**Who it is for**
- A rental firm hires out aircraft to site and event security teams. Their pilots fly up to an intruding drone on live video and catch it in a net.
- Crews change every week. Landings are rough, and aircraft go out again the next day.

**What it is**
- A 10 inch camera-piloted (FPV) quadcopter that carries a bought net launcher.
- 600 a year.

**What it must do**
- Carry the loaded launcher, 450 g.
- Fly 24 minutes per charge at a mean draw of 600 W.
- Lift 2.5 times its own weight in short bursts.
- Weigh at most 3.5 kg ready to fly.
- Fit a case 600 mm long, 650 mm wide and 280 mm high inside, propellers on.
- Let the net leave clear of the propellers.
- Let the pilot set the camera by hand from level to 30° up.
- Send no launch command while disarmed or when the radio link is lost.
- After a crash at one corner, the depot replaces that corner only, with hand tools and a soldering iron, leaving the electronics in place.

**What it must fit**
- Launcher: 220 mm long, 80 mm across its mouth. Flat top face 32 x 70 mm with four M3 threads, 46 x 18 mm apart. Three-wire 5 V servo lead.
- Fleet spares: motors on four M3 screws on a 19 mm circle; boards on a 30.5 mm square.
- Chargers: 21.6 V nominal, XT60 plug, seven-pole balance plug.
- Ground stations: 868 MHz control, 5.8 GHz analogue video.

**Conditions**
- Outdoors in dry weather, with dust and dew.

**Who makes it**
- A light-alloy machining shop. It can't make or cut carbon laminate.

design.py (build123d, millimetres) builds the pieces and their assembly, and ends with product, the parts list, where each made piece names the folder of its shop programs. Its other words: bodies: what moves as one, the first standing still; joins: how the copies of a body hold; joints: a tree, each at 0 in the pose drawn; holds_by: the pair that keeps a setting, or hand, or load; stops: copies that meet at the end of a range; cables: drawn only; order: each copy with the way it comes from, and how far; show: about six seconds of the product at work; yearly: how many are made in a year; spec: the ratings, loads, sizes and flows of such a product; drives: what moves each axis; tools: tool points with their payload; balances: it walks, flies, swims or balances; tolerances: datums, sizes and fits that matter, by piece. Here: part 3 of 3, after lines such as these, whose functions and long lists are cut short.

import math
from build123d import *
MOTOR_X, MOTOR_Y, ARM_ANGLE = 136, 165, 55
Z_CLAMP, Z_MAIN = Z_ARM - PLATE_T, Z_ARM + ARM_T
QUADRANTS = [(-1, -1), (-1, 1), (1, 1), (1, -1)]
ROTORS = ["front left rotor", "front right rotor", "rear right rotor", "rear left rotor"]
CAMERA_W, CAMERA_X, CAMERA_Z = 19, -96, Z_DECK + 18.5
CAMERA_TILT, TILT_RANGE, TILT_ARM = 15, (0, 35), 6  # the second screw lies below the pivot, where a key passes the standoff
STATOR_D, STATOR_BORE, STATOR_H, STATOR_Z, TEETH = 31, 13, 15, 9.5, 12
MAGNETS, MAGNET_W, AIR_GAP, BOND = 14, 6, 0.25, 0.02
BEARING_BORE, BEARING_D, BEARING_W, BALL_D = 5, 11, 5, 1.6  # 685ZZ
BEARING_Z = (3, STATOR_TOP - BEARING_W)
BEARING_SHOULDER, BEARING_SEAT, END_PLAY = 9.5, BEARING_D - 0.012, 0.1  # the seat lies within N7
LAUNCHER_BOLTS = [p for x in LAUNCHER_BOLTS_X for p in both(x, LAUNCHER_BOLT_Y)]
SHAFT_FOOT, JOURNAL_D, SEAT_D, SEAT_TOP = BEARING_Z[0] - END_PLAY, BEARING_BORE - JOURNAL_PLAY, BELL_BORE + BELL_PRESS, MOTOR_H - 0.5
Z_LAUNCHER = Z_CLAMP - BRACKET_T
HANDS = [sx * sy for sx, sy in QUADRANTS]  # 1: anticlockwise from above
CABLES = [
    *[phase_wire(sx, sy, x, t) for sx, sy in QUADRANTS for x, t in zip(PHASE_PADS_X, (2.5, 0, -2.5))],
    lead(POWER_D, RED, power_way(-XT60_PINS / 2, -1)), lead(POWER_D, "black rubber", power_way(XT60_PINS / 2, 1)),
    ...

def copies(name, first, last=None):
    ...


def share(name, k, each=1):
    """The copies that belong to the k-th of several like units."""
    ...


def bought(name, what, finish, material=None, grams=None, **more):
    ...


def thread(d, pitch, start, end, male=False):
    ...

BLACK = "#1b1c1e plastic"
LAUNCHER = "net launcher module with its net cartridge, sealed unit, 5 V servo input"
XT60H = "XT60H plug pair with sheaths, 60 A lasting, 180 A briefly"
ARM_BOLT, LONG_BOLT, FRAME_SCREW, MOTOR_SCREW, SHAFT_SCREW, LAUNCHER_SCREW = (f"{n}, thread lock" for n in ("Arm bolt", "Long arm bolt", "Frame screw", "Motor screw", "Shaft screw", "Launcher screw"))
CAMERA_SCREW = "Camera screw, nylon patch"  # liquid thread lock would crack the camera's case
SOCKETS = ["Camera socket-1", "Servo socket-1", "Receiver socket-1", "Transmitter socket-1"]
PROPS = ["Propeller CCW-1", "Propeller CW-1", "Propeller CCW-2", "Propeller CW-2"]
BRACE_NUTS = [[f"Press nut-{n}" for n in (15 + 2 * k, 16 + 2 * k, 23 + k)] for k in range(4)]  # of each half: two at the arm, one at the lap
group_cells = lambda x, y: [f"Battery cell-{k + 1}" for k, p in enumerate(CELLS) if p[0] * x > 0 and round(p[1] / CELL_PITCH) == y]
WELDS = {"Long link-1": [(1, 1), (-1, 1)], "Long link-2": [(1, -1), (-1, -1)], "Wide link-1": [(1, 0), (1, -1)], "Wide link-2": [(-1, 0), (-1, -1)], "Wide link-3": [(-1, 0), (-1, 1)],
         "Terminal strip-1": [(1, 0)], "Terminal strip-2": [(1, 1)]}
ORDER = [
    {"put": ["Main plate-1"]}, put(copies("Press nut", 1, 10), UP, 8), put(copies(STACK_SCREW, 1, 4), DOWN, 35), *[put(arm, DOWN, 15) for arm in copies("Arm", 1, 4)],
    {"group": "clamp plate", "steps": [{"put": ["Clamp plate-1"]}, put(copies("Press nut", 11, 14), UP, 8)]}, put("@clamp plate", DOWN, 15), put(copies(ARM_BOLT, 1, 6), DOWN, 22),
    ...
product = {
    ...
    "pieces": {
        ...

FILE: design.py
        **bought("Antenna cap", "video antenna 5.8 GHz, SMA, 160 mm", "#8a1420 plastic", "PC", 3),
        **bought("Dipole antenna", "T dipole antenna 868 MHz", BLACK, "TPE", 3), **bought("Whip antenna", "helical whip antenna 868 MHz", BLACK, "PVC", 0.5),
        **bought("Battery cell", "lithium-ion cell 21700, 3.6 V 5 Ah, 40 A", "#7d8794 plastic", "steel", 70),
        **bought("Pack wrap", "heat-shrink PVC sleeve, 0.4 mm", "#232527 plastic", "PVC", 24, flexible=True), **bought("Strap ring", "rectangular wire ring for 20 mm webbing", "#55532a paint", "steel", 1.6),
        **bought("Lead potting", "neutral-cure silicone potting compound", "#232527 plastic", "silicone", 3),
        **{name: piece for n in ("Cable tie", "Servo lead tie", "Battery lead tie") for name, piece in bought(n, "cable tie 100 x 2.5", BLACK, "PA6", 0.2, flexible=True).items()},
        **bought("Power plug", XT60H, "#f2c400 plastic", "PA6", 3.5), **bought("Battery plug", XT60H, "#f2c400 plastic", "PA6", 3.5),
        **bought("Plug sheath", XT60H, "#4a4a4e plastic", "PA6", 0.5), **bought("Balance plug", "JST XH 7-pole plug", "white plastic", "PA6", 0.7),
        # The loaded launcher weighs 450 g; its share among the pieces is estimated. The cartridge goes on last, by its maker's own coupling, which is not drawn
        **bought("Launcher body", LAUNCHER, BLACK, "PA12", 148, threads=[thread(3, 0.5, (x, y, Z_LAUNCHER), (x, y, Z_LAUNCHER - 8)) for x, y in LAUNCHER_BOLTS]),
        **bought("Launcher case screw", LAUNCHER, "stainless steel", "stainless steel", 0.2), **bought("Launcher head", LAUNCHER, "aluminium", "aluminium", 160),
        **bought("Net cartridge", LAUNCHER, "#7c9f58 plastic", "PETG", 134), **bought("Net weight", LAUNCHER, "brass", "steel", 0.8),
    },
    "bodies": {
        "frame": ["Main plate-1"],
        **{rotor: [f"{n}-{k + 1}" for n in ("Motor shaft", "Motor bell", "Rotor flux ring", "Shaft washer", SHAFT_SCREW, "Hub washer", "Hub nut")] + [PROPS[k]]
           + share("Bearing inner ring", k, 2) + share("Magnet", k, MAGNETS) for k, rotor in enumerate(ROTORS)},
        "camera": ["Camera-1", *copies(CAMERA_SCREW, 1, 4), *copies("Friction washer", 1, 4)],
    },
    "joins": [
        *[[nut, "Main plate-1", "press"] for nut in copies("Press nut", 1, 10)], *[[nut, "Clamp plate-1", "press"] for nut in copies("Press nut", 11, 14)],
        *[[nut, f"Brace-{k + 1}", "press"] for k, nuts in enumerate(BRACE_NUTS) for nut in nuts],
        *[join for k in range(4) for join in (
            [f"Wire tape-{k + 1}", f"Arm-{k + 1}", "glue"], [f"Stator core-{k + 1}", f"Motor base-{k + 1}", "glue"], [f"Motor bell-{k + 1}", f"Motor shaft-{k + 1}", "press"],
            [f"Rotor flux ring-{k + 1}", f"Motor bell-{k + 1}", "glue"], *[[m, f"Rotor flux ring-{k + 1}", "glue"] for m in share("Magnet", k, MAGNETS)],
            *[[ring, f"Motor base-{k + 1}", "press"] for ring in share("Bearing outer ring", k, 2)],
            *[[sleeve, f"Wire guard-{k + 1}", "press"] for sleeve in share("Compression limiter", k, 2)])],
        ["Capacitor-1", "Speed controller-1", "solder"], ["Harness socket-1", "Speed controller-1", "solder"], ["Foam tape-1", "Main plate-1", "glue"],
        *[[socket, "Flight controller-1", "solder"] for socket in ("Harness socket-2", *SOCKETS)],
        ["Receiver-1", "Main plate-1", "glue"],  # double-sided tape
        ["Dipole antenna-1", "Tail holder-1", "snap"], ["Whip antenna-1", "Tail holder-1", "glue"],
        *[[strip, cell, "weld"] for strip, groups in WELDS.items() for group in groups for cell in group_cells(*group)],
        ["Bottom insulator-1", "Cell holder-1", "glue"], ["Top insulator-1", "Cell holder-2", "glue"], ["Lead potting-1", "Terminal strip-1", "glue"], ["Cable tie-1", "Main plate-1", "tie"],
        ["Pack cushion-1", "Top insulator-1", "glue"], ["Label-1", "Pack wrap-1", "glue"], ["Servo lead tie-1", "Standoff-7", "tie"], *[[pad, "Top plate-1", "glue"] for pad in copies("Battery pad", 1, 2)],
        *[join for k in (1, 2) for join in ([f"Loop tape-{k}", f"Strap-{k}", "sew"], [f"Hook tab-{k}", f"Strap-{k}", "sew"],
                                               [f"Strap-{k}", "Pack wrap-1", "tie"], [f"Strap-{k}", "Top plate-1", "tie"])],  # drawn tight through the ring, shut by hook and loop
    ],
    "joints": [
        *[{"name": rotor, "type": "hinge", "on": "frame", "moves": rotor, "at": [sx * MOTOR_X, sy * MOTOR_Y, Z_MAIN + STATOR_Z], "axis": [0, 0, 1]} for rotor, (sx, sy) in zip(ROTORS, QUADRANTS)],
        {"name": "camera tilt", "type": "hinge", "on": "frame", "moves": "camera", "at": [CAMERA_X, 0, CAMERA_Z], "axis": [0, 1, 0], "range": [a - CAMERA_TILT for a in TILT_RANGE],
         "holds_by": ["Friction washer-1", "Camera plate-1"]},
    ],
    "stops": [{"joint": "camera tilt", "at": a - CAMERA_TILT, "between": [f"{CAMERA_SCREW}-2", "Camera plate-1"]} for a in TILT_RANGE],
    # 0.0106 N m per ampere: 28 A rated, 52 A at peak, up to 13,000 rpm. The propeller takes 0.14 N m in hover (5,750 rpm), and the peak at 11,500 rpm (30 N).
    # The flight controller holds all four to the pack's 120 A, which lifts 3 times the weight.
    "drives": [{"joint": rotor, "by": [f"Stator core-{k + 1}", f"Rotor flux ring-{k + 1}"], "rated": 0.3, "peak": 0.55, "speed": 78000} for k, rotor in enumerate(ROTORS)],
    "tools": [{"on": "Launcher bracket-1", "at": [0, 0, Z_LAUNCHER], "payload_kg": 0.45}],  # the payload is the launcher as drawn, not a load on top of it
    "tolerances": {"Motor base": {"features": [{"at": [0, 0, z + BEARING_W / 2], "d": BEARING_SEAT, "size": "JS6"} for z in BEARING_Z]},
                   "Motor shaft": {"features": [{"at": [0, 0, STATOR_Z + BEARING_W], "d": JOURNAL_D, "size": "h5"}]}},
    "cables": CABLES,
    "order": ORDER,
    "show": [{"move": {"camera tilt": TILT_RANGE[1] - CAMERA_TILT}, "seconds": 0.8}, {"move": {"camera tilt": 0}, "seconds": 0.6},
             {"move": {rotor: hand * 360 for rotor, hand in zip(ROTORS, HANDS)}, "seconds": 1.2, "steady": True},
             {"move": {rotor: hand * 2880 for rotor, hand in zip(ROTORS, HANDS)}, "seconds": 3.6, "steady": True}],
    "spec": {"grams": 2750,
             "volts": 21.6, "watts": 600, "run_hours": 0.4, "rpm": 13000, "use": "outdoor", "mates": [["Motor base-1", "PCD 19"], ["Flight controller-1", "holes 30.5"]]},
}
